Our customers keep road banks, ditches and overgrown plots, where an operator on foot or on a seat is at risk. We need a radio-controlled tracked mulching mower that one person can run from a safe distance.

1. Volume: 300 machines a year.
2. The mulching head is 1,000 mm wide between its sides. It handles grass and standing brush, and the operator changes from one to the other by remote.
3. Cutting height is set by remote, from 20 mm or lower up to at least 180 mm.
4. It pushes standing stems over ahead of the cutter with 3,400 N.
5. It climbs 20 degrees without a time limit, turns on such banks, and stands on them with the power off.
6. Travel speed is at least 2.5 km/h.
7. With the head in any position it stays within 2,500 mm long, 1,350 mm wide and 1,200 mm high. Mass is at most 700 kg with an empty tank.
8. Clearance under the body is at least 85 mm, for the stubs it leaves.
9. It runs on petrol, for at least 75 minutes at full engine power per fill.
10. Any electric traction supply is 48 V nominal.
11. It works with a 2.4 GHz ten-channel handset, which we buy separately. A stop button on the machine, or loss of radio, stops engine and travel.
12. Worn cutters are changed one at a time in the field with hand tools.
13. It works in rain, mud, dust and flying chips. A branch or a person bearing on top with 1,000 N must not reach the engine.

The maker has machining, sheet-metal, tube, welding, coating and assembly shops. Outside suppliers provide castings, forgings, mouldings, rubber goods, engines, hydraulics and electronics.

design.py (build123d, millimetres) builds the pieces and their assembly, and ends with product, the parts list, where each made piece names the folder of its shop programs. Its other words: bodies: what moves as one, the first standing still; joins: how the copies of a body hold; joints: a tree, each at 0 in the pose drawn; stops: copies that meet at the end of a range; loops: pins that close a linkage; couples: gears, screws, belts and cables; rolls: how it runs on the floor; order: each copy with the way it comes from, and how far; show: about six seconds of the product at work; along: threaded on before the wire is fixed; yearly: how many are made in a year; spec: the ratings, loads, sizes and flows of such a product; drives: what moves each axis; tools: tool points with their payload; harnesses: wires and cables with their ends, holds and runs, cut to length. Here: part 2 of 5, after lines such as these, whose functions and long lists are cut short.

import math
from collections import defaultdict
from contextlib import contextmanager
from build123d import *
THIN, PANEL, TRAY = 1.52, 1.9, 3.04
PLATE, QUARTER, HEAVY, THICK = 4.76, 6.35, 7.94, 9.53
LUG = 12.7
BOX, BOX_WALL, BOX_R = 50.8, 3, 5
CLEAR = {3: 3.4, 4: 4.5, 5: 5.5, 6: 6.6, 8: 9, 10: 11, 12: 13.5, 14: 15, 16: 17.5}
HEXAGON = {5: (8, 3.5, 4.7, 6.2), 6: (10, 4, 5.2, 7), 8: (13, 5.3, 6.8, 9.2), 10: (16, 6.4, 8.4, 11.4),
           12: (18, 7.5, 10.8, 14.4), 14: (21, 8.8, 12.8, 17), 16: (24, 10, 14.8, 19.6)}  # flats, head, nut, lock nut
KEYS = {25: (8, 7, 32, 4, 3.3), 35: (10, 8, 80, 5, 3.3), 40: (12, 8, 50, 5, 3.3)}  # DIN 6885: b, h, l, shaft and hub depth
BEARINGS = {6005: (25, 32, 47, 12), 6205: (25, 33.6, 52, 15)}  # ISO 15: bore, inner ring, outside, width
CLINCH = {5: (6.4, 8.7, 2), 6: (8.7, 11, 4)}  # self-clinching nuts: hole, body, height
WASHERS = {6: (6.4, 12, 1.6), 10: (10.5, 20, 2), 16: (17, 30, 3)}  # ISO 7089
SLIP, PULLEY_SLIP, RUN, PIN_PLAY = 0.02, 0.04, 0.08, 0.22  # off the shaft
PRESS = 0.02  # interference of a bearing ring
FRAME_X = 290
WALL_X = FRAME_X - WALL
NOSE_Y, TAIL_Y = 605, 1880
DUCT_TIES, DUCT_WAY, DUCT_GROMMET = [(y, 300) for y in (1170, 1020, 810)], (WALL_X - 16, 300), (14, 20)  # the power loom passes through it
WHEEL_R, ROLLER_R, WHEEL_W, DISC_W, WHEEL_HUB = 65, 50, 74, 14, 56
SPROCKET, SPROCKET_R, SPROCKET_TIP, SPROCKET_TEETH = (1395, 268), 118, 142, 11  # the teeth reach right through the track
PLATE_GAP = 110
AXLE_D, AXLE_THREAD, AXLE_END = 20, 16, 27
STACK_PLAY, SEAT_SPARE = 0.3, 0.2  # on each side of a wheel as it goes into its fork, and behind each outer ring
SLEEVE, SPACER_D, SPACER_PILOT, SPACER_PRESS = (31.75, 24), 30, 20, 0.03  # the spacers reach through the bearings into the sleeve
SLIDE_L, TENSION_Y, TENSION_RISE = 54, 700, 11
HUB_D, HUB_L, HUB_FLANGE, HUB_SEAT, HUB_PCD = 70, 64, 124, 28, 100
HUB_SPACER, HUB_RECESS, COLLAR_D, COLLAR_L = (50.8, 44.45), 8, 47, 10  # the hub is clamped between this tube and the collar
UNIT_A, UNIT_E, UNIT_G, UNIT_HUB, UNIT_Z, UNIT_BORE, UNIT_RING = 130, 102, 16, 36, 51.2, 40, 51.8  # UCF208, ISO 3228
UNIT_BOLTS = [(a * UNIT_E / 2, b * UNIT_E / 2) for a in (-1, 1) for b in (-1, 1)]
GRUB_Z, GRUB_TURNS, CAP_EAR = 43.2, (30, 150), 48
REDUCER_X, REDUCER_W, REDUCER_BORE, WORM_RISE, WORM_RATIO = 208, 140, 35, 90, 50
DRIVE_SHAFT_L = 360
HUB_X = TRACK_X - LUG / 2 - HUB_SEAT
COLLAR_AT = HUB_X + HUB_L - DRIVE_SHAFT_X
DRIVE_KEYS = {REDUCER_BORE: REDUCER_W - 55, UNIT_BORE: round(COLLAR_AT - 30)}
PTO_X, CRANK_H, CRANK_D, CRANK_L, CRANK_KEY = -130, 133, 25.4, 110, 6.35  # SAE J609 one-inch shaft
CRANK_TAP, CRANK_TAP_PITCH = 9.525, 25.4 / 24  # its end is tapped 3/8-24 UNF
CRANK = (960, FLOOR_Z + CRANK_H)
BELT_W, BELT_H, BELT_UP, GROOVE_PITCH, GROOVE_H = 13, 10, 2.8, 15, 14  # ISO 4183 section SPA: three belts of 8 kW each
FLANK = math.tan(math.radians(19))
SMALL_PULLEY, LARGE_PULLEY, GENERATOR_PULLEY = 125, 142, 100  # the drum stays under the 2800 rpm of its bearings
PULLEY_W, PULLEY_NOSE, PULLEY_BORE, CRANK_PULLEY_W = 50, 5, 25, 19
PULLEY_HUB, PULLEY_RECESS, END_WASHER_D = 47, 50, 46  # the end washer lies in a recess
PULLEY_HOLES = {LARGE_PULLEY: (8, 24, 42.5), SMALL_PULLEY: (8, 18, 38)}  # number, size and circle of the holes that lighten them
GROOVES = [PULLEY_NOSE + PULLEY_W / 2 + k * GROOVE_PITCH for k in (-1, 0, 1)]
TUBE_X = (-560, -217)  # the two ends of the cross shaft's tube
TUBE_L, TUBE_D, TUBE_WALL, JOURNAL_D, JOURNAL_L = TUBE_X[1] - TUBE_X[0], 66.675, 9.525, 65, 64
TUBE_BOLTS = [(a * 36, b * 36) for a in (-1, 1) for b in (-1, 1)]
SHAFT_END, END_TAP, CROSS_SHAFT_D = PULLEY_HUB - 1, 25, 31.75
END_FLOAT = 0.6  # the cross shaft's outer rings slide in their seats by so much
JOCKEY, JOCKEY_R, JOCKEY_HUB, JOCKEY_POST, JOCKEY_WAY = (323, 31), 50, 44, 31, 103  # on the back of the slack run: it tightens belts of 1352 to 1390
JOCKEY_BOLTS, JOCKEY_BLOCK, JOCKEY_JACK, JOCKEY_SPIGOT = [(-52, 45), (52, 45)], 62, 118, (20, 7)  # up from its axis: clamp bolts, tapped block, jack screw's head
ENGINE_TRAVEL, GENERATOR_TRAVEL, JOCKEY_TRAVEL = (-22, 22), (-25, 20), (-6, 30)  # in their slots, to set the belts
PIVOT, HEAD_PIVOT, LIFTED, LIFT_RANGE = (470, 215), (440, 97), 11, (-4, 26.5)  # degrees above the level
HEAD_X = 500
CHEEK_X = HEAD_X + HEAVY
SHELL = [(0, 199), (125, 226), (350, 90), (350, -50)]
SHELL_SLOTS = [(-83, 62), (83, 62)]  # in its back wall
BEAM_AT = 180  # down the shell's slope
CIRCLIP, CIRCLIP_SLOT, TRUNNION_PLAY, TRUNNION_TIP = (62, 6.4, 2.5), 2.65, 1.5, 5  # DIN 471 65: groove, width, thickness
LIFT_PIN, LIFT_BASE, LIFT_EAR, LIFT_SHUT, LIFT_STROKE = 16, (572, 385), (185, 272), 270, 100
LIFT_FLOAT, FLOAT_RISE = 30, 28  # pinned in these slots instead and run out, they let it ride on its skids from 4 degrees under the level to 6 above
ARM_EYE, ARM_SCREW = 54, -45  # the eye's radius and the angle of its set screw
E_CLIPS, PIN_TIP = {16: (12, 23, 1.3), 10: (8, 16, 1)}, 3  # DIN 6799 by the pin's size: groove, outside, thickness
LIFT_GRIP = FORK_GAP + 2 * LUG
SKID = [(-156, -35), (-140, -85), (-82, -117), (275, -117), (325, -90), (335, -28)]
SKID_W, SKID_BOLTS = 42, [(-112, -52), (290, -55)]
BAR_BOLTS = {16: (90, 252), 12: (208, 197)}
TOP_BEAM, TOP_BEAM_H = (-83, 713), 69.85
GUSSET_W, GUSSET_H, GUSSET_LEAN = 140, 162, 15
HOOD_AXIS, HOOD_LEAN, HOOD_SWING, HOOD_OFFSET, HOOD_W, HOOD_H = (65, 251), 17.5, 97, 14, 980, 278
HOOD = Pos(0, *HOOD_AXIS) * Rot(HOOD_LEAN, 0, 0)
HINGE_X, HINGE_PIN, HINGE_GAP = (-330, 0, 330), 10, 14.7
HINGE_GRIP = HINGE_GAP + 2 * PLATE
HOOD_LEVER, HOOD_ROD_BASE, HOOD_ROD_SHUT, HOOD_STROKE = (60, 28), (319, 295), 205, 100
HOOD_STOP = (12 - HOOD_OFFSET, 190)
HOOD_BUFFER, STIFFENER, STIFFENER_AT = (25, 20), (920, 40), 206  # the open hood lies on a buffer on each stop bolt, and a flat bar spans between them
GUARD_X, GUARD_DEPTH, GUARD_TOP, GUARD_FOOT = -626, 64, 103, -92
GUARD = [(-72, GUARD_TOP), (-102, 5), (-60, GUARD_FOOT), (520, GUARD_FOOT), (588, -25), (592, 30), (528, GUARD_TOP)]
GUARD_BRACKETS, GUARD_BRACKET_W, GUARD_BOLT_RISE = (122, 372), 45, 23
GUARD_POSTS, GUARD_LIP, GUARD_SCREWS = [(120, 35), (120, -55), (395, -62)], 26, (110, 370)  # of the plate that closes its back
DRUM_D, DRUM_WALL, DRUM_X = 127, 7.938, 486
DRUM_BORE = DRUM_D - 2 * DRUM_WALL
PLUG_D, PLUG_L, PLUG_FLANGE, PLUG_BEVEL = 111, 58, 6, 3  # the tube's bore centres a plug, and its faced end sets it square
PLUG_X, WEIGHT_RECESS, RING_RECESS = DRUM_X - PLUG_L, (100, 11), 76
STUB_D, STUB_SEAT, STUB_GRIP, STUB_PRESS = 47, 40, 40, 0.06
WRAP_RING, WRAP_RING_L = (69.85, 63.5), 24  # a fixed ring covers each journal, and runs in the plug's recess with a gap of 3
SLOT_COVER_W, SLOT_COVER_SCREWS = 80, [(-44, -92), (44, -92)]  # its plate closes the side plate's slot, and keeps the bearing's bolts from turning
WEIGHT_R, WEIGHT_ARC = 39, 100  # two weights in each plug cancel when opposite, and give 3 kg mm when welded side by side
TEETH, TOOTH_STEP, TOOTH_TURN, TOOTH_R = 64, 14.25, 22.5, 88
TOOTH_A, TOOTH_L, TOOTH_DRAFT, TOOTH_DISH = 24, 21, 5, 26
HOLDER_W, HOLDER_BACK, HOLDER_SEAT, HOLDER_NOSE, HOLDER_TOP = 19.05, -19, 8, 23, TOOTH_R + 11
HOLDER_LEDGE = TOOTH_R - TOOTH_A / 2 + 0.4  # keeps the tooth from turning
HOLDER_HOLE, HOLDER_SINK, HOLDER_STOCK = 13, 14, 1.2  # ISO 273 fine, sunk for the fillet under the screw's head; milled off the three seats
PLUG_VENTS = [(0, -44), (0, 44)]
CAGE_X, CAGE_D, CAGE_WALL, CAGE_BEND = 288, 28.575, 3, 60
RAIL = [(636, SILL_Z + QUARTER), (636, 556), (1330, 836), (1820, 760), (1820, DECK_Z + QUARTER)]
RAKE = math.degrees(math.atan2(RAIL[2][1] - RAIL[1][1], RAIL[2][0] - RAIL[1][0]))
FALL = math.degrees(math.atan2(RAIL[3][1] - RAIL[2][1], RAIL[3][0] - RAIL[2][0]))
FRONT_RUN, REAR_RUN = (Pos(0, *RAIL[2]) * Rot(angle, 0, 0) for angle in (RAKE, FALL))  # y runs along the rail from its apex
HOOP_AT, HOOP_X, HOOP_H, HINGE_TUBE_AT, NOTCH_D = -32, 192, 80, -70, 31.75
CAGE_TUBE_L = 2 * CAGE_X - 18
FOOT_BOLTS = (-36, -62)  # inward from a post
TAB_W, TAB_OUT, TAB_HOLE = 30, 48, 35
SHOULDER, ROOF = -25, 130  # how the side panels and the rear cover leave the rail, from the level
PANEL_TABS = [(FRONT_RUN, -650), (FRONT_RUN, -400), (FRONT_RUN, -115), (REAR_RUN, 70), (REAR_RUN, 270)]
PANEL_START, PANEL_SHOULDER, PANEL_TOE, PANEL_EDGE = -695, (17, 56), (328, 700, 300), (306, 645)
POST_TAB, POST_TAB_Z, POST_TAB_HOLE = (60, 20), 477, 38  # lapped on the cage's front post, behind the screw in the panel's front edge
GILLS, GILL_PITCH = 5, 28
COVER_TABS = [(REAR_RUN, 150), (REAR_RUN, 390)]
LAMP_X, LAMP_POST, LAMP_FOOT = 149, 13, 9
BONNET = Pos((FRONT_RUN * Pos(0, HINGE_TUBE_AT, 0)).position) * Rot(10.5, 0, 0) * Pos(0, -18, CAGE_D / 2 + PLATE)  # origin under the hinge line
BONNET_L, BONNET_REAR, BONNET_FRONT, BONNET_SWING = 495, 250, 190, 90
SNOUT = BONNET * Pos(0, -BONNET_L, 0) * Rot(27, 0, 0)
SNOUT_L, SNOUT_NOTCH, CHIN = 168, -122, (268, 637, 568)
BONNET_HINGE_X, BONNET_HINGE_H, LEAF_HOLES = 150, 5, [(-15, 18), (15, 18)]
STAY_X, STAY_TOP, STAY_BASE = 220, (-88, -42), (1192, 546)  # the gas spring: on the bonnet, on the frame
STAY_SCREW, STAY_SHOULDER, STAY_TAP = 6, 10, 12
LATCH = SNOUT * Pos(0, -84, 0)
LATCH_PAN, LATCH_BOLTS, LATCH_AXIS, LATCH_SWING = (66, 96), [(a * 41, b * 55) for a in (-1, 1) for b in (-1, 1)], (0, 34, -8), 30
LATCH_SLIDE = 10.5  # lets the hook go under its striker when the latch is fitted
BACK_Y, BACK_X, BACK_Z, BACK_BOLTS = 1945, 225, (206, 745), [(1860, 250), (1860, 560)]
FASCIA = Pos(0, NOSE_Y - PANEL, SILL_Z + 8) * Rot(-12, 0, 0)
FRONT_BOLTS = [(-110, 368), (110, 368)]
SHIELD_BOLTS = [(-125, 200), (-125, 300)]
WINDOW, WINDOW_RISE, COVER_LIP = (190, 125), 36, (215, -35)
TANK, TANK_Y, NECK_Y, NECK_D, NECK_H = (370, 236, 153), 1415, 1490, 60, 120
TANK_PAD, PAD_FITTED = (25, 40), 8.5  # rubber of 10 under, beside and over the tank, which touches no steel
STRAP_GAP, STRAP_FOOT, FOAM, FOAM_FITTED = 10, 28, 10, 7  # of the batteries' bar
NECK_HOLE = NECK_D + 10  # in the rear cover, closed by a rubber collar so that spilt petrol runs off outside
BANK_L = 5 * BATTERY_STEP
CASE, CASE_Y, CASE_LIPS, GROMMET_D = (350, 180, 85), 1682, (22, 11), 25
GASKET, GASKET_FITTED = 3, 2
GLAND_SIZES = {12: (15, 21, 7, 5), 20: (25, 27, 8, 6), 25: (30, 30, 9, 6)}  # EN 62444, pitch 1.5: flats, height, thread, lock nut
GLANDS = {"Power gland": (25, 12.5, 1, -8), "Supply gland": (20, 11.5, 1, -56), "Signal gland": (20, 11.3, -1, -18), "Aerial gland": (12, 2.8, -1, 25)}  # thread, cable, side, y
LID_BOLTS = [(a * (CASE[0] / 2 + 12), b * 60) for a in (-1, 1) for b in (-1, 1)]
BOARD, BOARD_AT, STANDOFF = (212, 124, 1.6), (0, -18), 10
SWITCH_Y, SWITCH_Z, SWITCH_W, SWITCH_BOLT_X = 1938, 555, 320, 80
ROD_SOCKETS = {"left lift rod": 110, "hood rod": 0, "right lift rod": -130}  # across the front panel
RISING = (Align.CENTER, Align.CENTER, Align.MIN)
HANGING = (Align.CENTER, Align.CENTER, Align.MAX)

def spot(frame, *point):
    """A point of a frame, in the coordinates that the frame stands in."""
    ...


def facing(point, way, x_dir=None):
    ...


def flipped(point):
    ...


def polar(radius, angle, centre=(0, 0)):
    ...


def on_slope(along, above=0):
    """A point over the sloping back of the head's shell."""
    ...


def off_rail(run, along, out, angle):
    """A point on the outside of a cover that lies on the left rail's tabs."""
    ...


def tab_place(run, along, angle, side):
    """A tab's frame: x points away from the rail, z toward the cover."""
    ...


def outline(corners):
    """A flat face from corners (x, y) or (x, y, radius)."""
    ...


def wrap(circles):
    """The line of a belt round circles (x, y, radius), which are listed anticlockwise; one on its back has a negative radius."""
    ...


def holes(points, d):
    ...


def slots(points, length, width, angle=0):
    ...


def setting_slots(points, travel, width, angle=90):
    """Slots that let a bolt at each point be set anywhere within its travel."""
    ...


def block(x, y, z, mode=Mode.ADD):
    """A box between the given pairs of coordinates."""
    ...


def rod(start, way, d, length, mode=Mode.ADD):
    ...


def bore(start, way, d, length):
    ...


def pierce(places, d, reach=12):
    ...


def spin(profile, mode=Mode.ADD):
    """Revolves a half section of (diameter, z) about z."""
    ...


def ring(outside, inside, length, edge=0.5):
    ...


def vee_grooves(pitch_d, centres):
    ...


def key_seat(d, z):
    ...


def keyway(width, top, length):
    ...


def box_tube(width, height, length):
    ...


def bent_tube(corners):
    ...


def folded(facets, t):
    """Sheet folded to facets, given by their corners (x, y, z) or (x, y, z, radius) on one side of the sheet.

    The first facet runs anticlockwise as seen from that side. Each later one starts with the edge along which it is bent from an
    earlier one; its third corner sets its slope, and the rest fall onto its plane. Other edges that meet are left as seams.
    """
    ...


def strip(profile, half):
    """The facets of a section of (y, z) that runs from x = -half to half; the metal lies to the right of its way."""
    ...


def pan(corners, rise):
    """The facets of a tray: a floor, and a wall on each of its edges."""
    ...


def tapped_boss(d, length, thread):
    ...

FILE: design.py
def make_axle_spacer():
    """Its nose is pressed into the sleeve, so that a wheel goes into its fork with nothing loose."""
    with BuildPart() as spacer:
        inside, seat, shoulder = AXLE_D + 0.5, BEARINGS[6005][0] - SLIP, (PLATE_GAP - WHEEL_W) / 2 - STACK_PLAY
        nose, step_at = SLEEVE[1] + SPACER_PRESS, BEARINGS[6005][3] - 1
        spin([(inside, 0.5 - shoulder), (inside + 1, -shoulder), (SPACER_D - 2, -shoulder), (SPACER_D, 1 - shoulder), (SPACER_D, 0), (seat, 0), (seat, step_at),
              (nose, step_at + 0.5), (nose, SPACER_PILOT - 1), (nose - 1, SPACER_PILOT), (inside + 1, SPACER_PILOT), (inside, SPACER_PILOT - 0.5)])
    return spacer.part


def make_bearing_sleeve():
    with BuildPart() as sleeve:
        spin(ring(*SLEEVE, WHEEL_W - 2 * BEARINGS[6005][3]))
    return sleeve.part


def make_sprocket():
    with BuildPart() as sprocket:
        with BuildSketch():
            Circle(SPROCKET_R)
            with PolarLocations(0, SPROCKET_TEETH):
                add(outline([(SPROCKET_R - 6, -19), (SPROCKET_TIP, -11, 5), (SPROCKET_TIP, 11, 5), (SPROCKET_R - 6, 19)]))  # steep flanks keep the links down
            holes([(0, 0)], HUB_D + 0.4)
            holes([polar(HUB_PCD / 2, 45 + 90 * k) for k in range(4)], CLEAR[10])
            holes([polar(85, 45 * k) for k in range(8)], 32)
        extrude(amount=LUG)
    return sprocket.part


def make_sprocket_hub():
    with BuildPart() as hub:
        back, recess = HUB_SEAT - 12, HUB_SPACER[0] + 0.4
        spin([(UNIT_BORE, HUB_RECESS), (recess, HUB_RECESS), (recess, 1), (recess + 2, 0), (HUB_D - 2, 0), (HUB_D, 1), (HUB_D, back), (HUB_FLANGE - 2, back),
              (HUB_FLANGE, back + 1), (HUB_FLANGE, HUB_SEAT - 1), (HUB_FLANGE - 2, HUB_SEAT), (HUB_D, HUB_SEAT), (HUB_D, HUB_L - 1), (HUB_D - 2, HUB_L),
              (UNIT_BORE + 2, HUB_L), (UNIT_BORE, HUB_L - 1)])
        keyway(KEYS[UNIT_BORE][0], UNIT_BORE / 2 + KEYS[UNIT_BORE][4], HUB_L)
        pierce([(*polar(HUB_PCD / 2, 45 + 90 * k), HUB_SEAT - 6) for k in range(4)], 10, 14)
    return hub.part


def make_hub_spacer():
    with BuildPart() as spacer:
        spin(ring(*HUB_SPACER, HUB_X + HUB_RECESS - REDUCER_X - REDUCER_W / 2))
    return spacer.part


def tapped_end(z, way):
    """The M10 hole for an end bolt, from a shaft's face at z inward."""
    return [(d, z + way * depth) for d, depth in ((10, 0), (10, END_TAP), (8.5, END_TAP), (8.5, END_TAP + 5), (0, END_TAP + 7.5))]


def make_drive_shaft():
    with BuildPart() as shaft:
        small, waist, large, seat, journal = REDUCER_BORE - SLIP, UNIT_BORE - 1, UNIT_BORE - SLIP, COLLAR_AT - HUB_L, COLLAR_AT + COLLAR_L
        spin([*tapped_end(0, 1)[::-1], (small - 2, 0), (small, 1), (small, REDUCER_W), (waist, REDUCER_W + 4), (waist, seat - 2), (large, seat), (large, COLLAR_AT),
              (COLLAR_D, COLLAR_AT), (COLLAR_D, journal - 3.5), (large, journal), (large, DRIVE_SHAFT_L - 1), (large - 2, DRIVE_SHAFT_L), (0, DRIVE_SHAFT_L)])
        for d, z in DRIVE_KEYS.items():
            key_seat(d, z)
    return shaft.part


# ================================================================ cage and covers
def make_cage_rail():
    return bent_tube([(y, z, 0) for y, z in RAIL])


def hoop_corners():
    """The hoop's centre line, from the axis of one rail to that of the other."""
    return [(-CAGE_X, 0, 0), (-HOOP_X, HOOP_H, 0), (HOOP_X, HOOP_H, 0), (CAGE_X, 0, 0)]


def make_lamp_hoop():
    with BuildPart() as hoop:
        add(bent_tube(hoop_corners()))
        pierce(hoop_notches(), NOTCH_D, 2 * CAGE_D)
    return hoop.part


def hoop_notches():
    beyond = polar((NOTCH_D - CAGE_D) / 2, -math.degrees(math.atan2(HOOP_H, CAGE_X - HOOP_X)), (CAGE_X, 0))
    return [(s * beyond[0], beyond[1], 0) for s in (-1, 1)]


def tube_notches():
    return [(s * (CAGE_X + (NOTCH_D - CAGE_D) / 2), 0, 0) for s in (-1, 1)]


def make_cage_tube():
    with BuildPart() as tube:
        with BuildSketch(Plane.YZ):
            Circle(CAGE_D / 2)
            Circle(CAGE_D / 2 - CAGE_WALL, mode=Mode.SUBTRACT)
        extrude(amount=CAGE_TUBE_L / 2, both=True)
        pierce(tube_notches(), NOTCH_D, 2 * CAGE_D)
    return tube.part


def make_cage_foot():
    with BuildPart() as foot:
        with BuildSketch():
            with Locations((-28, 0)):
                RectangleRounded(98, 44, 6)
            holes([(x, 0) for x in FOOT_BOLTS], CLEAR[8] + 1)
            holes([(0, 0)], 8)  # vents the tube
        extrude(amount=QUARTER)
    return foot.part


def make_panel_tab():
    with BuildPart() as tab:
        with BuildSketch(Plane.XY.offset(PLATE / 2)):
            add(outline([(CAGE_D / 2, -TAB_W / 2), (TAB_OUT, -TAB_W / 2, 6), (TAB_OUT, TAB_W / 2, 6), (CAGE_D / 2, TAB_W / 2)]))
            holes([(TAB_HOLE, 0)], 6)
        extrude(amount=-QUARTER)
    return tab.part


def post_tab_place(s):
    """On the outside of a side panel's front facet, at its screw: x runs rearward, z outward."""
    nose, toe, edge, post = (Vector(s * x, y, z) for x, y, z in (off_rail(FRONT_RUN, PANEL_START, PANEL_SHOULDER[1], SHOULDER), PANEL_TOE, (*PANEL_EDGE, PANEL_TOE[2]),
                                                                (CAGE_X, RAIL[0][0], POST_TAB_Z)))
    out = (edge - nose).cross(toe - nose).normalized() * s
    return facing(post + out * (toe - post).dot(out), out, Vector(0, 0, s).cross(out)) * Pos(POST_TAB_HOLE, 0, 0)


def make_post_tab():
    with BuildPart() as tab:
        with BuildSketch():
            with Locations((13 - POST_TAB[0] / 2, 0)):
                RectangleRounded(*POST_TAB, 4)
            holes([(0, 0)], 6)
        extrude(amount=-QUARTER)
    return tab.part


def make_hinge_pad():
    with BuildPart() as pad:
        with BuildSketch():
            with Locations((0, 29)):
                RectangleRounded(50, 46, 3)
            holes([(x, y + 24) for x, y in LEAF_HOLES], CLEAR[6])  # wide, to set the bonnet
        extrude(amount=-PLATE)
    return pad.part


def make_lamp_post():
    return tapped_boss(20, LAMP_POST, 8)


def make_stay_post():
    with BuildPart() as post:
        end = WALL_X - STAY_X - STAY_SHOULDER / 2
        spin([(0, 0), (23, 0), (24, 0.5), (24, end - 0.5), (23, end), (5, end), (5, end - STAY_TAP), (4.2, end - STAY_TAP), (4.2, end - STAY_TAP - 3), (0, end - STAY_TAP - 4.3)])
    return post.part


def make_stay_tab():
    with BuildPart() as tab:
        with BuildSketch(Plane.YZ):
            y, z = STAY_TOP
            add(outline([(y - 42, -PANEL), (y - 10, z - 10, 8), (y + 10, z - 10, 8), (y + 48, -PANEL)]))
            holes([STAY_TOP], 5)
        extrude(amount=QUARTER)
    return tab.part


def front_tube_place():
    """The front tube sits at the middle of the rails' first bend."""
    half = (90 - RAKE) / 2
    return Pos(0, *RAIL[1]) * Rot(-half, 0, 0) * Pos(0, CAGE_BEND / math.cos(math.radians(half)) - CAGE_BEND + 0.5, 0)


def make_striker():
    with BuildPart() as striker:
        with BuildSketch(Plane.YZ):
            root = spot(front_tube_place(), 0, 0, 0)[1:]
            hook = [spot(LATCH, 0, y, z)[1:] for y, z in ((72, -84), (72, -26), (50, -26), (37.5, -38.4), (37.5, -39.9), (52, -39.9), (52, -62))]
            add(outline([polar(12, -20, root), (*hook[0], 10), (*hook[1], 8), (*hook[2], 5), *hook[3:6], (*hook[6], 4), polar(12, 100, root)]))  # a ramp leads to the lip
            holes([root], CAGE_D)
        extrude(amount=PLATE / 2, both=True)
    return striker.part


def make_bonnet():
    with BuildPart() as bonnet:
        rear, brow = spot(BONNET, BONNET_REAR, -4, 0), spot(BONNET, BONNET_FRONT, -BONNET_L, 0)
        flank = Plane(rear, z_dir=(Vector(brow) - Vector(rear)).cross(Vector(CHIN) - Vector(rear)))
        crease, notch, heel, gill = (tuple(flank.intersect(Axis(p, (1, 0, 0)))) for p in (spot(SNOUT, 0, -SNOUT_L, 0), spot(SNOUT, 0, -30, 0), (0, 1240, 800), (0, 790, 630)))
        cheek = spot(SNOUT, SNOUT_NOTCH, -SNOUT_L, 0)
        add(folded([[rear, flipped(rear), flipped(brow), brow],
                    [brow, flipped(brow), flipped(notch), (*spot(SNOUT, SNOUT_NOTCH, -30, 0), 55), cheek, crease],  # open at the exhaust
                    [cheek, crease, CHIN, (SNOUT_NOTCH, *CHIN[1:])],
                    [rear, brow, crease, CHIN, heel],
                    [flipped(p) for p in (rear, brow, notch, gill, heel)]], PANEL))
        with BuildSketch(Plane(LATCH)):
            with Locations((0, -LATCH_SLIDE / 2)):
                RectangleRounded(LATCH_PAN[0] + 1, LATCH_PAN[1] + 1 + LATCH_SLIDE, 8)
            with Locations(*LATCH_BOLTS):
                Circle(CLINCH[5][0] / 2)
        extrude(amount=-PANEL, mode=Mode.SUBTRACT)
        pierce([BONNET * Pos(s * BONNET_HINGE_X + x, -y, 0) for s in (-1, 1) for x, y in LEAF_HOLES], CLEAR[5])
    return bonnet.part


def make_left_panel():
    with BuildPart() as panel:
        inner, outer = PANEL_SHOULDER
        mitre = -off_rail(Location(), 0, outer, SHOULDER)[2] * math.tan(math.radians(RAKE - FALL) / 2)
        nose, apex, tail = (off_rail(run, along, outer, SHOULDER) for run, along in ((FRONT_RUN, PANEL_START), (FRONT_RUN, -mitre), (REAR_RUN, 340)))
        hip, knee, toe, heel = (380, 1450, 553), (368, 935, 408), PANEL_TOE, (355, 1735, 650)
        flank = Plane(hip, z_dir=(Vector(apex) - Vector(hip)).cross(Vector(nose) - Vector(hip)))
        knee = tuple(flank.intersect(Axis(knee, (1, 0, 0))))
        add(folded([[apex, nose, knee, hip],
                    [apex, nose, off_rail(FRONT_RUN, PANEL_START, inner, SHOULDER), off_rail(FRONT_RUN, -14, inner, SHOULDER)],
                    [hip, apex, tail, heel],
                    [apex, tail, off_rail(REAR_RUN, 340, inner, SHOULDER), off_rail(REAR_RUN, 10, inner, SHOULDER)],
                    [nose, knee, toe],
                    [nose, toe, (*PANEL_EDGE, toe[2]), (*PANEL_EDGE, 535)],
                    [tail, heel, (307, 1800, 640), (307, 1780, 735)]], PANEL))
        gills = Plane(nose, x_dir=Vector(knee) - Vector(nose), z_dir=(Vector(toe) - Vector(nose)).cross(Vector(knee) - Vector(nose)))
        with BuildSketch(gills):
            for k in range(GILLS):
                with Locations((138 - k, -GILL_PITCH * (k + 1))):
                    SlotOverall(180 - 32 * k, 10)
        extrude(amount=-PANEL, mode=Mode.SUBTRACT)
        pierce([tab_place(run, along, SHOULDER, 1) * Pos(TAB_HOLE, 0, 0) for run, along in PANEL_TABS] + [post_tab_place(1)], CLEAR[6] + 0.4)
    return panel.part


def make_right_panel():
    with BuildPart() as panel:
        add(make_left_panel())
        mirror(about=Plane.YZ, mode=Mode.REPLACE)
    return panel.part


def rear_cover_corners():
    """The left flank of the rear cover: foot and crown in front, crown and foot behind."""
    return [off_rail(REAR_RUN, along, out, ROOF) for along, out in ((5, 17), (110, 98), (505, 138), (545, 17))]


def cover_brow():
    """The rear cover's front face: y runs up its slope from the line between the rails."""
    foot, crown = (Vector(0, *p[1:]) for p in rear_cover_corners()[:2])
    return facing(foot, Vector(1, 0, 0).cross(crown - foot), (1, 0, 0))


def neck_hole():
    _, crown, crest, _ = rear_cover_corners()
    roof = Plane(crown, z_dir=Vector(1, 0, 0).cross(Vector(crest) - Vector(crown)))
    return facing(roof.intersect(Axis((0, NECK_Y, 0), (0, 0, 1))), roof.z_dir)


def make_rear_cover():
    with BuildPart() as cover:
        foot, crown, crest, heel = rear_cover_corners()
        eave, lip = (BACK_X, BACK_Y, BACK_Z[1] + 3), spot(cover_brow(), *COVER_LIP, 0)
        flanks = [[crown, crest, heel, foot], [crest, eave, heel]]
        add(folded([[crown, crest, flipped(crest), flipped(crown)], [crown, flipped(crown), flipped(foot), flipped(lip), lip, foot],
                    [crest, flipped(crest), flipped(eave), eave], *flanks, *([flipped(p) for p in facet] for facet in flanks)], PANEL))
        pierce([neck_hole()], NECK_HOLE)
        with BuildSketch(Plane(cover_brow() * Pos(0, WINDOW_RISE))):
            RectangleRounded(WINDOW[0] - 26, WINDOW[1] - 26, 6)
        extrude(amount=-PANEL, mode=Mode.SUBTRACT)
        pierce([tab_place(run, along, ROOF, s) * Pos(TAB_HOLE, 0, 0) for run, along in COVER_TABS for s in (-1, 1)], CLEAR[6] + 0.4)
    return cover.part


def make_window():
    with BuildPart() as window:
        with BuildSketch():
            RectangleRounded(*WINDOW, 5)
        extrude(amount=2)
    return window.part


def make_tail_cover():
    with BuildPart() as cover:
        half = [(BACK_X, BACK_Y), (FRAME_X + PANEL, TAIL_Y + 6), (FRAME_X + PANEL, 1844)]
        posts = [[(s * x, y, z) for z in BACK_Z] for s in (-1, 1) for x, y in half[::s]]
        add(folded([[*a, *b[::-1]] for a, b in zip(posts, posts[1:])], PANEL))
        with BuildSketch(Plane.XZ.offset(-BACK_Y)):
            with Locations((0, SWITCH_Z)):
                RectangleRounded(SWITCH_W - 16, 105, 10)
            with Locations((0, 350)), GridLocations(170, 26, 2, 6):
                SlotOverall(140, 9)
        extrude(amount=PANEL, mode=Mode.SUBTRACT)
        pierce([facing((s * FRAME_X, y, z), (1, 0, 0)) for s in (-1, 1) for y, z in BACK_BOLTS], CLEAR[6] + 0.4)
    return cover.part


def make_front_panel():
    with BuildPart() as panel:
        _, y, knee = FASCIA.position
        wing = [spot(FASCIA, x, 0, z) for x, z in ((215, 14), (270, 14), (270, 127))]
        add(folded([[(215, y, knee), (-215, y, knee), (-215, y, 352), (215, y, 352)],
                    [(-215, y, knee), (215, y, knee), *wing, *(flipped(p) for p in wing[::-1])]], PANEL))
        pierce([rod_socket(name) for name in ROD_SOCKETS], 22.3)
        pierce([facing((x, y, z), (0, 1, 0)) for x, z in FRONT_BOLTS], CLEAR[6])
    return panel.part


def rod_socket(name):
    return Pos(ROD_SOCKETS[name], 0, 0) * FASCIA * Pos(0, 0, 45) * Rot(90, 0, 0)


def make_belt_shield():
    with BuildPart() as shield:  # over the cross shaft's inner pulley
        x, far, y = -146, -218, NOSE_Y - PANEL
        edge = [(x, y, 128), (x, y, 345), (x, 440, 302), (x, 386, 240), (x, 386, 180), (x, 435, 128)]
        _, bottom, _, *walls = pan(edge, (far - x, 0, 0))
        add(folded([edge, pan(edge, (36, 0, 0))[2], *walls, bottom], PANEL))
        pierce([facing((a, y, z), (0, 1, 0)) for a, z in SHIELD_BOLTS], CLEAR[6])
    return shield.part


# ================================================================ head
def head_plate_outline(rear):
    with BuildSketch() as plate:
        add(outline([(104, 282, 25), (45, 278, 12), (-36, 190, 30), (-189, 131, 25), (-137, -72, 30), (-98, -110, 20), (325, -110, 20), *rear]))
        slots([(0, -70)], 196, 56, 90)  # the drum goes in from below
        holes(UNIT_BOLTS, CLEAR[14])
        holes(SLOT_COVER_SCREWS, 6)
        holes(SKID_BOLTS, CLEAR[10])
        for d, at in BAR_BOLTS.items():
            holes([at], CLEAR[d])
        holes([on_slope(BEAM_AT, BOX / 2)], 8)  # vents the cross beam
    return plate.sketch


def make_left_head_plate():
    with BuildPart() as plate:
        with BuildSketch(Plane.YZ):
            add(head_plate_outline([(385, -40, 20), (385, 128, 25)]))
        extrude(amount=HEAVY / 2, both=True)
    return plate.part


def swung(point, angle):
    """A point of the side view, turned about the drum's axis."""
    return spot(Rot(angle, 0, 0), 0, *point)[1:]


def guard_bolts():
    return [swung((y, GUARD_TOP + GUARD_BOLT_RISE), LIFTED) for y in GUARD_BRACKETS]


def jockey_place():
    """On the right side plate: y runs the way that tightens the belts, z outward."""
    return facing((-CHEEK_X, *JOCKEY), (-1, 0, 0), (0, *polar(1, JOCKEY_WAY + 90)))


def make_right_head_plate():
    with BuildPart() as plate:
        with BuildSketch(Plane.YZ):
            add(head_plate_outline([(385, -40, 20), (505, 55, 25), (505, 160, 35), (356, 214, 40), (240, 210, 60)]))
            holes([HEAD_PIVOT], TUBE_D + 1)
            holes([(HEAD_PIVOT[0] + u, HEAD_PIVOT[1] + v) for u, v in TUBE_BOLTS] + [swung(p, LIFTED) for p in GUARD_POSTS], 8)
            holes(guard_bolts(), CLEAR[8])
            holes([spot(jockey_place(), *p, 0)[1:] for p in JOCKEY_BOLTS], 10)
        extrude(amount=HEAVY / 2, both=True)
    return plate.part


def make_head_shell():
    with BuildPart() as shell:
        add(folded(strip(SHELL, HEAD_X), PLATE))
        with BuildSketch(Plane.XZ.offset(-SHELL[2][0])), Locations(*SHELL_SLOTS):
            SlotOverall(18, 5, rotation=90)
        extrude(amount=PLATE, mode=Mode.SUBTRACT)
    return shell.part


def make_head_beam():
    return box_tube(BOX, BOX, 2 * HEAD_X)


def make_shell_patch():
    with BuildPart() as patch:
        with BuildSketch():
            RectangleRounded(70, 50, 3)
        extrude(amount=TRAY)
    return patch.part


def arm_blank():
    with BuildPart() as arm:
        with BuildSketch(Plane.YZ):
            near, far, (u, v) = BEAM_AT - BOX / 2 - 0.3, BEAM_AT + BOX / 2 + 0.3, LIFT_EAR
            add(outline([on_slope(20), on_slope(near), on_slope(near, BOX), on_slope(far, BOX), on_slope(far), SHELL[2], (SHELL[2][0], -20),
                         polar(ARM_EYE, -62, HEAD_PIVOT), polar(ARM_EYE, 62, HEAD_PIVOT), (330, 205, 60), (u + 30, 230, 25),
                         (u + 23, v + FLOAT_RISE + 22, 21), (u - LIFT_FLOAT - 22, v + FLOAT_RISE + 22, 21)]))
            with Locations(HEAD_PIVOT):
                Circle(ARM_EYE)
            holes([HEAD_PIVOT], JOURNAL_D)
            holes([LIFT_EAR], LIFT_PIN)
            add(setting_slots([(u, v + FLOAT_RISE)], (-LIFT_FLOAT, 0), LIFT_PIN + 0.5, 0), mode=Mode.SUBTRACT)
        extrude(amount=LUG / 2, both=True)
    return arm.part


def make_head_arm():
    with BuildPart() as arm:
        add(arm_blank())
        bore((0, *HEAD_PIVOT), (0, *polar(1, ARM_SCREW)), 6, ARM_EYE + 2)
    return arm.part


def make_hinge_lug():
    with BuildPart() as lug:
        with BuildSketch(Plane.YZ):
            add(outline([on_slope(8), on_slope(55), (148, 258, 20), polar(12, 85, HOOD_AXIS), polar(12, 275, HOOD_AXIS), (130, 239, 5)]))
            with Locations(HOOD_AXIS):
                Circle(12)
            holes([HOOD_AXIS], HINGE_PIN)
        extrude(amount=LUG / 2, both=True)
    return lug.part


def make_hood_rod_lug():
    with BuildPart() as lug:
        with BuildSketch(Plane.YZ):
            add(outline([on_slope(BEAM_AT - 20, BOX), on_slope(BEAM_AT + 20, BOX), polar(14, -7, HOOD_ROD_BASE), polar(14, 168, HOOD_ROD_BASE)]))
            with Locations(HOOD_ROD_BASE):
                Circle(14)
            holes([HOOD_ROD_BASE], HINGE_PIN)
        extrude(amount=PLATE / 2, both=True)
    return lug.part


def make_hood():
    with BuildPart() as hood:
        with BuildSketch(Plane.XZ.offset(HOOD_OFFSET)):
            with Locations((0, HOOD_H / 2)):
                RectangleRounded(HOOD_W, HOOD_H, 3)
        extrude(amount=TRAY)
    return hood.part


def make_hood_rib():
    with BuildPart() as rib:
        with BuildSketch(Plane.YZ):
            add(outline([(-HOOD_OFFSET, -12, 10), (13, -12, 12), (18, 40, 20), (6 - HOOD_OFFSET, 240), (-HOOD_OFFSET, 240)]))
            holes([(0, 0)], HINGE_PIN)
        extrude(amount=PLATE / 2, both=True)
    return rib.part


def make_hood_stiffener():
    with BuildPart() as bar:
        with BuildSketch():
            half, depth = STIFFENER[0] / 2, STIFFENER[1]
            add(outline([(-half, 0), (half, 0), (half, 18, 4), (half / 2, depth), (-half / 2, depth), (-half, 18, 4)]))
            with Locations(*[(x, 0) for x in HINGE_X]):
                Rectangle(HINGE_GRIP + 1, 23, mode=Mode.SUBTRACT)  # over the ribs
        extrude(amount=TRAY / 2, both=True)
    return bar.part


def make_hood_lever():
    with BuildPart() as lever:
        with BuildSketch(Plane.YZ):
            add(outline([(-HOOD_OFFSET, -12, 10), (8, -12, 12), polar(13, -62, HOOD_LEVER), polar(13, 60, HOOD_LEVER), (14, 70, 30), (6 - HOOD_OFFSET, 240), (-HOOD_OFFSET, 240)]))
            with Locations(HOOD_LEVER):
                Circle(13)
            holes([(0, 0), HOOD_LEVER], HINGE_PIN)
        extrude(amount=PLATE / 2, both=True)
    return lever.part


def make_upright():
    with BuildPart() as upright:
        with BuildSketch(Plane.YZ):
            add(outline([(-58, 758, 5), (-130, 744, 20), (-228, 711, 8), (-216, 664, 8), (-110, 672, 10), (-38, 509, 100), (52, 228, 5), (126, 231, 5), (215, 177, 5),
                         (255, 222, 15), (80, 355, 80), (16, 506, 100)]))
            for d, at in BAR_BOLTS.items():
                holes([at], CLEAR[d])
            holes([spot(HOOD, 0, HOOD_STOP[0], HOOD_STOP[1] + step)[1:] for step in (-50, 0, 50)], CLEAR[10])
            slots([(112, 292)], 44, 11, -45)
            holes([TOP_BEAM], 12)  # vents the beam
        extrude(amount=HEAVY / 2, both=True)
    return upright.part


def make_top_beam():
    return box_tube(BOX, TOP_BEAM_H, 2 * (HEAD_X - HEAVY))


def make_gusset():
    with BuildPart() as gusset:
        with BuildSketch(Plane.XZ):
            add(outline([(0, -30), (45, 0), (GUSSET_W, 0), (GUSSET_W, -6), (8, -GUSSET_H), (0, -GUSSET_H)]))
        extrude(amount=PLATE / 2, both=True)
    return gusset.part


def make_skid_cheek():
    with BuildPart() as cheek:
        with BuildSketch(Plane.YZ):
            add(outline([(-165, -8, 8), *((*p, 14) for p in SKID[1:-1]), (336, -22, 8), (262, -22, 10), (225, -76, 15), (-76, -76, 8), (-100, -16, 10)]))
            holes(SKID_BOLTS, CLEAR[10])
        extrude(amount=PLATE / 2, both=True)
    return cheek.part


def make_skid_sole(s):
    with BuildPart() as sole:
        facets = strip(SKID[::-1], SKID_W / 2)
        tips = {(s * SKID_W / 2, *p): (s * (SKID_W / 2 - 20), *p) for p in (SKID[0], SKID[-1])}  # the outer corners are cut back
        add(folded([[tips.get(p, p) for p in facet] for facet in facets], PLATE))
    return sole.part


def guard_screws():
    return [facing((TUBE_X[0] - GUARD_LIP + 10, y, GUARD_FOOT), (0, 0, -1)) for y in GUARD_SCREWS]


def make_belt_guard():
    with BuildPart() as guard:
        add(folded(pan([(0, *p) for p in GUARD[::-1]], (GUARD_DEPTH, 0, 0)), PANEL))
        pierce([Pos(-GUARD_X, 0, 0) * at for at in guard_screws()], CLEAR[6] + 0.4)
    return guard.part

def make_guard_back():
    with BuildPart() as back:
        foot = [(TUBE_X[0], y + inset, GUARD_FOOT + PANEL) for (y, _), inset in zip(GUARD[2:4], (3, -3))]
        wall = [*foot, *((TUBE_X[0], *p) for p in GUARD[4:] + GUARD[:2])]
        add(folded([wall, pan(wall, (-GUARD_LIP, 0, 0))[2]], THIN))
        with BuildSketch(Plane.YZ.offset(TUBE_X[0])):
            Circle(UNIT_RING / 2 + 3)
            with Locations(swung(HEAD_PIVOT, -LIFTED)):
                Circle(TUBE_D / 2 + 2)
            add(setting_slots([swung(JOCKEY, -LIFTED)], JOCKEY_TRAVEL, JOCKEY_POST + 3, JOCKEY_WAY - LIFTED))
            with Locations(*GUARD_POSTS):
                Circle(CLEAR[8] / 2)
            with Locations(*[(y, GUARD_TOP) for y in GUARD_BRACKETS]):
                Rectangle(GUARD_BRACKET_W + 3, 2 * (PANEL + PLATE + 1.5))
        extrude(amount=-THIN, mode=Mode.SUBTRACT)
        pierce(guard_screws(), CLINCH[6][0])
    return back.part


def make_guard_post():
    with BuildPart() as post:
        spin(ring(17, 8.5, -TUBE_X[0] - CHEEK_X))
    return post.part


def make_guard_bracket():
    with BuildPart() as bracket:
        reach, under = -GUARD_X - CHEEK_X - 30, -PANEL - PLATE
        add(folded(strip([(reach, under), (0, under), (0, GUARD_BOLT_RISE + 13)], GUARD_BRACKET_W / 2), PLATE))  # the foot turns up, clear of the belts
        pierce([facing((0, 0, GUARD_BOLT_RISE), (0, 1, 0))], CLEAR[8])
    return bracket.part


def make_drum():
    with BuildPart() as drum:
        end = DRUM_X - PLUG_FLANGE
        half = [(DRUM_D, end - PLUG_BEVEL), (DRUM_D - 2 * PLUG_BEVEL, end), (DRUM_BORE, end)]
        spin(half + [(d, -z) for d, z in half[::-1]])
    return drum.part


def plug_blank():
    (recess, depth), seat = WEIGHT_RECESS, PLUG_L - PLUG_FLANGE
    with BuildPart() as plug:
        spin([(STUB_SEAT, 0), (PLUG_D - 2, 0), (PLUG_D, 1), (PLUG_D, seat), (DRUM_D - 2 * PLUG_BEVEL, seat), (DRUM_D, seat + PLUG_BEVEL), (DRUM_D, PLUG_L - 0.5), (DRUM_D - 1, PLUG_L),
              (recess, PLUG_L), (recess, PLUG_L - depth), (RING_RECESS, PLUG_L - depth), (RING_RECESS, STUB_GRIP), (STUB_SEAT + 1.2, STUB_GRIP), (STUB_SEAT, STUB_GRIP - 0.6)])
    return plug.part


def make_drum_plug():
    with BuildPart() as plug:
        add(plug_blank())
        pierce([(*p, PLUG_L / 2) for p in PLUG_VENTS], 6, PLUG_L)
    return plug.part


def make_balance_weight():
    with BuildPart() as weight:
        with BuildSketch():
            Circle(WEIGHT_RECESS[0] / 2)
            Circle(WEIGHT_R, mode=Mode.SUBTRACT)
            add(outline([(0, 0), polar(DRUM_D, -WEIGHT_ARC / 2), polar(DRUM_D, WEIGHT_ARC / 2)]), mode=Mode.INTERSECT)
        extrude(amount=THICK)
    return weight.part


def make_slot_cover():
    with BuildPart() as cover:
        with BuildSketch():
            x, y = SLOT_COVER_SCREWS[1]
            half = [(x + 12, y - 16, 6), (x + 12, y + 14, 6), (SLOT_COVER_W / 2, y + 24), (SLOT_COVER_W / 2, UNIT_E / 2 + 10, 4)]
            add(outline(half + [flipped(p) for p in half[::-1]]))
            holes([(0, 0)], STUB_D + 6)
            holes(SLOT_COVER_SCREWS, CLEAR[6])
        extrude(amount=PLATE)
    return cover.part


def make_wrap_ring():
    with BuildPart() as guard:
        spin(ring(*WRAP_RING, WRAP_RING_L))
    return guard.part


def stub_root():
    seat, journal, neck = STUB_SEAT + STUB_PRESS, UNIT_BORE - SLIP, HEAD_X - PLUG_X - 2
    return [(0, 0), (seat - 1, 0), (seat, 2), (seat, STUB_GRIP), (STUB_D, STUB_GRIP), (STUB_D, neck), (journal, neck + 6)]


def stub_length():
    return -TUBE_X[0] - PLUG_X


def make_left_stub():
    with BuildPart() as stub:
        d, end = UNIT_BORE - SLIP, stub_length()
        spin(stub_root() + [(d, end - 1), (d - 2, end), (0, end)])
    return stub.part


def keyed_end(shoulder):
    """A shaft's end for a pulley, tapped for the bolt that holds it."""
    end = shoulder + SHAFT_END
    return [(PULLEY_BORE - PULLEY_SLIP, shoulder), (PULLEY_BORE - PULLEY_SLIP, end - 1), (PULLEY_BORE - 2, end), *tapped_end(end, -1)]


def make_right_stub():
    with BuildPart() as stub:
        d, shoulder = UNIT_BORE - SLIP, stub_length()
        spin(stub_root() + [(d, shoulder - 1), (d - 2, shoulder)] + keyed_end(shoulder))
        key_seat(PULLEY_BORE, shoulder + SHAFT_END / 2)
    return stub.part


def holder_blank(stock=0):
    with BuildPart() as holder:
        with BuildSketch(Plane.YZ):
            heel, seat, ledge = HOLDER_BACK - HOLDER_STOCK, HOLDER_SEAT + stock, HOLDER_LEDGE + stock
            add(outline([(heel, 50), (HOLDER_NOSE, 50), (HOLDER_NOSE, ledge), (seat, ledge), (seat, HOLDER_TOP), (heel, HOLDER_TOP, 2.5)]))
            holes([(0, 0)], DRUM_D)
        extrude(amount=HOLDER_W / 2, both=True)
    return holder.part


def make_tooth_holder():
    with BuildPart() as holder:
        add(holder_blank())
        block((-HOLDER_W, HOLDER_W), (HOLDER_BACK - 2 * HOLDER_STOCK, HOLDER_BACK), (HOLDER_LEDGE, HOLDER_TOP), Mode.SUBTRACT)
        bore((0, HOLDER_BACK, TOOTH_R), (0, 1, 0), HOLDER_HOLE, HOLDER_SEAT - HOLDER_BACK)
        with Locations(facing((0, HOLDER_BACK, TOOTH_R), (0, 1, 0))):
            Cone(HOLDER_SINK / 2, HOLDER_SINK / 2 - 1, 1, align=RISING, mode=Mode.SUBTRACT)
    return holder.part


def tooth_dish_centre():
    return TOOTH_L + math.sqrt(TOOTH_DISH ** 2 - (TOOTH_A / math.sqrt(2) - 1.5) ** 2)


def tooth_blank(stock=0):
    with BuildPart() as blank:
        with BuildSketch(Plane.XY.offset(TOOTH_L)):
            RectangleRounded(TOOTH_A, TOOTH_A, 2.5)
        extrude(amount=-TOOTH_L, taper=TOOTH_DRAFT)
        with Locations((0, 0, tooth_dish_centre() + stock)):
            Sphere(TOOTH_DISH, rotation=(0, -90, 0), mode=Mode.SUBTRACT)  # the dished face bevels four edges and leaves four points
    return blank.part


def make_tooth():
    with BuildPart() as tooth:
        add(tooth_blank())
        bore((0, 0, 0), (0, 0, 1), 12, TOOTH_L)
    return tooth.part


def make_shaft_tube():
    with BuildPart() as tube:
        seat, width = BEARINGS[6205][2] + SLIP, BEARINGS[6205][3] + END_FLOAT / 2
        inside, journal = TUBE_D - 2 * TUBE_WALL, JOURNAL_D - RUN
        end = [(inside, width), (seat, width), (seat, 1), (seat + 2, 0)]
        spin(end + [(journal - 2, 0), (journal, 1), (journal, JOURNAL_L), (TUBE_D, JOURNAL_L + 1), (TUBE_D, TUBE_L)] + [(d, TUBE_L - z) for d, z in end[::-1]])
    return tube.part


def make_tube_flange():
    with BuildPart() as flange:
        with BuildSketch(Plane.YZ):
            RectangleRounded(100, 100, 14)
            holes([(0, 0)], TUBE_D + 0.2)
            holes(TUBE_BOLTS, CLEAR[8])
        extrude(amount=HEAVY / 2, both=True)
    return flange.part


def make_trunnion():
    with BuildPart() as trunnion:
        journal, start = JOURNAL_D - RUN, LIFT_GRIP + 2 * TRUNNION_PLAY
        end = start + CIRCLIP_SLOT + TRUNNION_TIP
        spin([(44.45, -6), (73, -6), (75, -5), (75, 0), (journal, 0), (journal, start), (CIRCLIP[0], start), (CIRCLIP[0], start + CIRCLIP_SLOT),
              (journal, start + CIRCLIP_SLOT), (journal, end - 1), (journal - 2, end), (44.45, end)])
    return trunnion.part


def make_cross_shaft():
    with BuildPart() as shaft:
        seat, shoulder = BEARINGS[6205][0] + PRESS / 2, TUBE_L / 2 - BEARINGS[6205][3]
        half = [(CROSS_SHAFT_D, shoulder), (seat, shoulder), (seat, TUBE_L / 2 - 0.5)] + keyed_end(TUBE_L / 2)
        spin(half + [(d, -z) for d, z in half[::-1]])
        for s in (-1, 1):
            key_seat(PULLEY_BORE, s * (TUBE_L + SHAFT_END) / 2)
    return shaft.part


def pulley(pitch_d, grooves, length, bore_d, hub=None):
    with BuildPart() as wheel:
        rim = pitch_d + 2 * BELT_UP
        face = [(PULLEY_RECESS + 1, length), (PULLEY_RECESS, length - 0.5), (PULLEY_RECESS, hub), (bore_d, hub)] if hub else [(bore_d + 1, length), (bore_d, length - 0.5)]
        spin([(bore_d, 1), (bore_d + 2, 0), (33, 0), (33, PULLEY_NOSE), (rim - 1, PULLEY_NOSE), (rim, PULLEY_NOSE + 0.5), *vee_grooves(pitch_d, grooves),
              (rim, length - 0.5), (rim - 1, length), *face])
    return wheel.part


def pulley_blank(pitch_d):
    return pulley(pitch_d, GROOVES, PULLEY_NOSE + PULLEY_W, PULLEY_BORE, PULLEY_HUB)


def pulley_holes(pitch_d):
    count, _, radius = PULLEY_HOLES[pitch_d]
    return [polar(radius, (k + 0.5) * 360 / count) for k in range(count)]


def triple_pulley(pitch_d):
    with BuildPart() as wheel:
        add(pulley_blank(pitch_d))
        keyway(KEYS[PULLEY_BORE][0], PULLEY_BORE / 2 + KEYS[PULLEY_BORE][4], PULLEY_HUB)
        pierce(pulley_holes(pitch_d), PULLEY_HOLES[pitch_d][1], 3 * PULLEY_W)
    return wheel.part


def make_large_pulley():
    return triple_pulley(LARGE_PULLEY)


def make_small_pulley():
    return triple_pulley(SMALL_PULLEY)


def make_crank_pulley():
    with BuildPart() as wheel:
        add(pulley(SMALL_PULLEY, [PULLEY_NOSE + CRANK_PULLEY_W / 2], PULLEY_NOSE + CRANK_PULLEY_W, CRANK_D))
        keyway(CRANK_KEY, CRANK_D / 2 + 3, PULLEY_NOSE + CRANK_PULLEY_W)
    return wheel.part


def headed_pin(d, grip):
    groove, _, thickness = E_CLIPS[d]
    with BuildPart() as pin:
        shank, start, width = d - PIN_PLAY, grip + 0.4, thickness + 0.1
        end = start + width + PIN_TIP
        spin([(0, -4), (d + 4, -4), (d + 5, -3.5), (d + 5, 0), (shank, 0), (shank, start), (groove, start), (groove, start + width), (shank, start + width),
              (shank, end - 1), (shank - 2, end), (0, end)])
    return pin.part


def make_lift_pin():
    return headed_pin(LIFT_PIN, LIFT_GRIP)


def make_hinge_pin():
    return headed_pin(HINGE_PIN, HINGE_GRIP)


def make_end_washer():
    with BuildPart() as washer:
        with BuildSketch():
            Circle(END_WASHER_D / 2)
            holes([(0, 0)], CLEAR[10])
        extrude(amount=PLATE)
    return washer.part


def jockey_reach():
    """From the slide's face to the jockey's hub."""
    return GROOVES[1] - JOCKEY_HUB / 2 - TUBE_X[0] - CHEEK_X - HEAVY


def make_jockey_post():
    (spigot, depth), end = JOCKEY_SPIGOT, jockey_reach()
    with BuildPart() as post:
        spin([(0, -depth), (spigot - 1, -depth), (spigot, 0.5 - depth), (spigot, 0), (JOCKEY_POST, 0), (JOCKEY_POST, end - 0.5), (JOCKEY_POST - 1, end),
              (12, end), (12, end - END_TAP), (10.2, end - END_TAP), (10.2, end - END_TAP - 6), (0, end - END_TAP - 9)])
    return post.part


def make_jockey_slide():
    with BuildPart() as slide:
        with BuildSketch():
            edge = JOCKEY_BOLTS[1][0] + 14
            half = [(22, -22, 10), (edge, 4, 10), (edge, JOCKEY_BLOCK + 11, 10)]
            add(outline(half + [flipped(p) for p in half[::-1]]))
            holes([(0, 0)], JOCKEY_SPIGOT[0] + 0.2)
            add(setting_slots(JOCKEY_BOLTS, JOCKEY_TRAVEL, CLEAR[10], -90), mode=Mode.SUBTRACT)
        extrude(amount=HEAVY)
    return slide.part


def make_jack_lug():
    with BuildPart() as lug:
        with BuildSketch():
            add(outline([(0, -17), (HEAVY + 26, -17, 8), (HEAVY + 26, 17, 8), (0, 17)]))
            holes([(HEAVY + TENSION_RISE, 0)], CLEAR[10])
        extrude(amount=-THICK)
    return lug.part


# ================================================================ standard parts
def hexagon(flats, height):
    extrude(outline([polar(flats / math.sqrt(3), 60 * k) for k in range(6)]), height)


def bolt_heads(places, flats=10):
    """The flanged heads that show on a bought unit."""
    with BuildPart(mode=Mode.PRIVATE) as head:
        hexagon(flats, 0.6 * flats)
        Cylinder(0.7 * flats, 0.3 * flats)
    add([at * head.part for at in places])


def hex_socket(flats, top, depth):
    extrude(Pos(0, 0, top) * outline([polar(flats / math.sqrt(3), 60 * k) for k in range(6)]), -depth, mode=Mode.SUBTRACT)


def shank(d, length):
    return [(0, -length), (d - 1.2, -length), (d, 0.6 - length), (d, 0)]


def make_bolt(d, length):
    with BuildPart() as bolt:
        hexagon(*HEXAGON[d][:2])
        spin(shank(d, length) + [(0, 0)])
    return bolt.part


def make_crank_bolt():
    with BuildPart() as bolt:
        hexagon(14.3, 6)
        spin(shank(CRANK_TAP, 25.4) + [(0, 0)])
    return bolt.part


def make_earth_stud():
    with BuildPart() as stud:
        spin([(0, 0), (6, 0), (6, 15.4), (4.8, 16), (0, 16)])
    return stud.part


def make_cap_screw(d, length):
    head, key = {5: (8.5, 4), 8: (13, 6), 12: (18, 10)}[d]
    with BuildPart() as screw:
        spin(shank(d, length) + [(head, 0), (head, 0.9 * d), (head - 0.2 * d, d), (0, d)])
        hex_socket(key, d, 0.55 * d)
    return screw.part


def make_button_screw(d, length):
    head, height, key = {3: (5.7, 1.65, 2), 5: (9.5, 2.75, 3), 6: (10.5, 3.3, 4)}[d]
    with BuildPart() as screw:
        spin(shank(d, length) + [(head, 0), (head, 0.15 * height), (0.82 * head, 0.55 * height), (0.5 * head, height), (0, height)])
        hex_socket(key, height, 0.6 * height)
    return screw.part


def make_shoulder_screw():
    with BuildPart() as screw:
        spin(shank(5, 9.5) + [(STAY_SCREW - SLIP, 0), (STAY_SCREW - SLIP, STAY_SHOULDER), (10, STAY_SHOULDER), (10, STAY_SHOULDER + 4.5), (0, STAY_SHOULDER + 4.5)])
        hex_socket(3, STAY_SHOULDER + 4.5, 2.5)
    return screw.part


def make_wing_screw():
    with BuildPart() as screw:
        spin(shank(6, 12) + [(13, 0), (11, 8), (0, 8)])
        with BuildSketch(Plane.XZ):
            half = [(5, 1), (17, 7, 5), (17, 17, 5), (7, 17, 4), (3, 7)]
            add(outline(half + [flipped(p) for p in half[::-1]]))
        extrude(amount=1.5, both=True)
    return screw.part


def make_set_screw(d, length):
    with BuildPart() as screw:
        spin(shank(d, length) + [(0, 0)])
        hex_socket(d / 2, 0, 3)
    return screw.part


def make_nut(d):
    with BuildPart() as nut:
        hexagon(HEXAGON[d][0], HEXAGON[d][2])
        Hole(d / 2)
    return nut.part


def make_lock_nut(d):
    flats, _, height, top = HEXAGON[d]
    with BuildPart() as nut:
        hexagon(flats, height)
        spin([(0, height), (0.94 * flats, height), (0.8 * flats, top), (0, top)])
        Hole(d / 2)
    return nut.part


def make_clinch_nut(d):
    hole, body, height = CLINCH[d]
    with BuildPart() as nut:
        spin([(d, -0.9), (hole, -0.9), (hole, 0), (body, 0), (body, height), (d, height)])
    return nut.part


def make_washer(inside, outside, thickness):
    with BuildPart() as washer:
        spin([(inside, 0), (outside, 0), (outside, thickness), (inside, thickness)])
    return washer.part


def make_plain_washer(d):
    return make_washer(*WASHERS[d])


def make_key(d):
    width, height, length, *_ = KEYS[d]
    with BuildPart() as key:
        with BuildSketch():
            SlotOverall(length, width)
        extrude(amount=height)
    return key.part


def make_e_clip(pin):
    groove, outside, thickness = E_CLIPS[pin]
    with BuildPart() as clip:
        add(make_washer(groove, outside, thickness))
        block((0, outside), (-0.42 * groove, 0.42 * groove), (0, thickness), Mode.SUBTRACT)
    return clip.part


def make_circlip():
    groove, width, thickness = CIRCLIP
    with BuildPart() as clip:
        with BuildSketch():
            with Locations((0, 0.2 * width)):
                Circle(groove / 2 + 0.8 * width)
            Rectangle(20, groove / 2 + 7, align=(Align.CENTER, Align.MAX))
            Circle(groove / 2, mode=Mode.SUBTRACT)
            Rectangle(7.5, groove, align=(Align.CENTER, Align.MAX), mode=Mode.SUBTRACT)
            holes([(s * 7, -groove / 2 - 4) for s in (-1, 1)], 3)
        extrude(amount=thickness)
    return clip.part


def foam_strip(width, length, thickness=FOAM):
    with BuildPart() as foam:
        Box(width, length, thickness, align=HANGING)
    return foam.part


def make_tank_pad():
    return foam_strip(*TANK_PAD, PAD_FITTED)  # drawn as the tank squeezes it


def make_battery_pad():
    return foam_strip(TANK_PAD[0], BANK_L - 15)


def make_bearing_ring(size, outer):
    inside, split, outside, width = BEARINGS[size]
    small, large = (split + 0.1, outside) if outer else (inside, split)
    with BuildPart() as race:
        spin([(small, 0), (large, 0), (large, width), (small, width)])
    return race.part


def make_shaft_bearing_ring(outer):
    """The outer ring slides in its seat, and is held by the row of balls that runs in its groove."""
    _, split, _, width = BEARINGS[6205]
    with BuildPart() as race:
        add(make_bearing_ring(6205, outer))
        with Locations((0, 0, width / 2)):
            Torus(split / 2, 4 + 0.05 * outer, mode=Mode.SUBTRACT if outer else Mode.ADD)
    return race.part


def make_standoff():
    with BuildPart() as standoff:
        spin([(3, 0), (4.2, 0), (4.2, STANDOFF), (3, STANDOFF)])
    return standoff.part


def grommet(inside, hole, t):
    with BuildPart() as rubber:
        spin([(inside, 2.5), (hole + 6, 2.5), (hole + 6, 0), (hole, 0), (hole, -t), (hole + 3.5, -t), (hole + 1, -t - 2.5), (inside, -t - 2.5)])
    return rubber.part


def make_shelf_grommet():
    return grommet(19, GROMMET_D, TRAY)


def make_duct_grommet():
    return grommet(*DUCT_GROMMET, THIN)


def make_filler_collar():
    return grommet(NECK_D - 0.6, NECK_HOLE, PANEL)


def make_gland(name):
    d, cable_d, *_ = GLANDS[name]
    flats, height, length, _ = GLAND_SIZES[d]
    with BuildPart() as gland:  # drawn as it is tightened on its cable
        hexagon(flats, 0.64 * height)
        spin([(d + 0.8, 0.24 * height), (2 * flats, 0.24 * height), (2 * flats, 0.3 * height), (d + 0.8, 0.3 * height)], Mode.SUBTRACT)
        spin(shank(d, length) + [(d, 0.64 * height), (0.96 * flats, 0.64 * height), (0.9 * flats, 0.85 * height), (0.7 * flats, height), (0, height)])
        Hole(cable_d / 2)
    return gland.part


def make_gland_nut(d):
    flats, *_, height = GLAND_SIZES[d]
    with BuildPart() as nut:
        hexagon(flats + 2, height)
        Hole(d / 2)
    return nut.part


def make_lid_gasket():
    with BuildPart() as gasket:
        with BuildSketch():
            RectangleRounded(CASE[0] + 2 * CASE_LIPS[0], CASE[1] + 2 * CASE_LIPS[1], 3)
            RectangleRounded(CASE[0] + 2, CASE[1] + 2, 3, mode=Mode.SUBTRACT)
            holes(LID_BOLTS, CLEAR[5])
        extrude(amount=GASKET)
    return gasket.part


def make_terminal_cap():
    with BuildPart() as cap:
        spin([(11, 0), (14, 0), (14, 11), (12, 13), (0, 13), (0, 11), (11, 11)])
    return cap.part


def make_grease_nipple():
    with BuildPart() as nipple:
        with BuildSketch():
            RegularPolygon(3.5, 6, major_radius=False, rotation=30)
        extrude(amount=3)
        spin([(0, -5.5), (4.8, -5.5), (6, -4.9), (6, 3), (4.9, 4.4), (4.9, 5.8), (6.5, 6.8), (6.5, 7.9), (3.2, 10.5), (2, 10.5), (2, 10), (0, 10)])
        with Locations((0, 0, 9.6)):
            Sphere(0.9)  # the ball that closes it
        bore((0, 0, 3), (0, 0, -1), 2.5, 9)
    return nipple.part


def make_hood_buffer():
    return make_washer(10.2, *HOOD_BUFFER)


def make_flange_unit():
    with BuildPart() as housing:
        with BuildSketch():
            RectangleRounded(UNIT_A, UNIT_A, (UNIT_A - UNIT_E) / 2)
            holes(UNIT_BOLTS, 16)
        extrude(amount=UNIT_G)
        fillet(housing.faces().sort_by(Axis.Z)[-1].outer_wire().edges(), 2)
        spin([(0, UNIT_G), (99, UNIT_G), (92, UNIT_HUB), (0, UNIT_HUB)])
        for s in (-1, 1):
            rod((0, s * CAP_EAR, UNIT_G), (0, 0, 1), 12, UNIT_HUB - UNIT_G)
            bore((0, s * CAP_EAR, UNIT_HUB), (0, 0, -1), 5, 14)
        bore((0, 0, 0), (0, 0, 1), 90, 6)
        bore((0, 0, 31.5), (0, 0, 1), 76, 6)
        Hole(UNIT_RING / 2 + 0.05)
        rod((44, 0, 26), (1, 0, 0), 6, 13)  # grease nipple
    return housing.part


def make_flange_unit_ring():
    with BuildPart() as race:
        spin([(UNIT_BORE, 2), (UNIT_RING, 2), (UNIT_RING, UNIT_Z), (UNIT_BORE, UNIT_Z)])
        for turn in GRUB_TURNS:
            bore((0, 0, GRUB_Z), (*polar(1, turn), 0), 8, UNIT_RING)
    return race.part


def make_bearing_cap():
    with BuildPart() as cap:
        spin([(80, 0), (90, 0), (89.5, 13), (88, 13), (88, 14.5), (89, 14.5), (88, 31), (0, 31), (0, 27), (80, 27)])
        fillet(cap.edges().group_by(Axis.Z)[-1], 4)
        for s in (-1, 1):
            rod((0, s * CAP_EAR, 0), (0, 0, 1), 12, 20)
            bore((0, s * CAP_EAR, 0), (0, 0, 1), CLEAR[5], 20)
            bore((0, s * CAP_EAR, 20), (0, 0, 1), 10, 12)
    return cap.part


def v_belt(circles):
    path = wrap(circles)
    first = path.edges().filter_by(GeomType.LINE).sort_by(SortBy.LENGTH)[-1]
    across = Vector(first.tangent_at(0).Y, -first.tangent_at(0).X)
    outward = across if across.dot(first.center() - Face(path).center()) > 0 else -across
    low = BELT_W / 2 - BELT_H * FLANK
    with BuildPart() as belt:
        with BuildSketch(Plane(first.position_at(0), x_dir=outward, z_dir=first.tangent_at(0))):
            add(outline([(BELT_UP, -BELT_W / 2), (BELT_UP, BELT_W / 2), (BELT_UP - BELT_H, low), (BELT_UP - BELT_H, -low)]))
        sweep(path=path)
    return belt.part


def make_engine_belt():
    return v_belt([(*PIVOT, LARGE_PULLEY / 2), (*CRANK, SMALL_PULLEY / 2)])
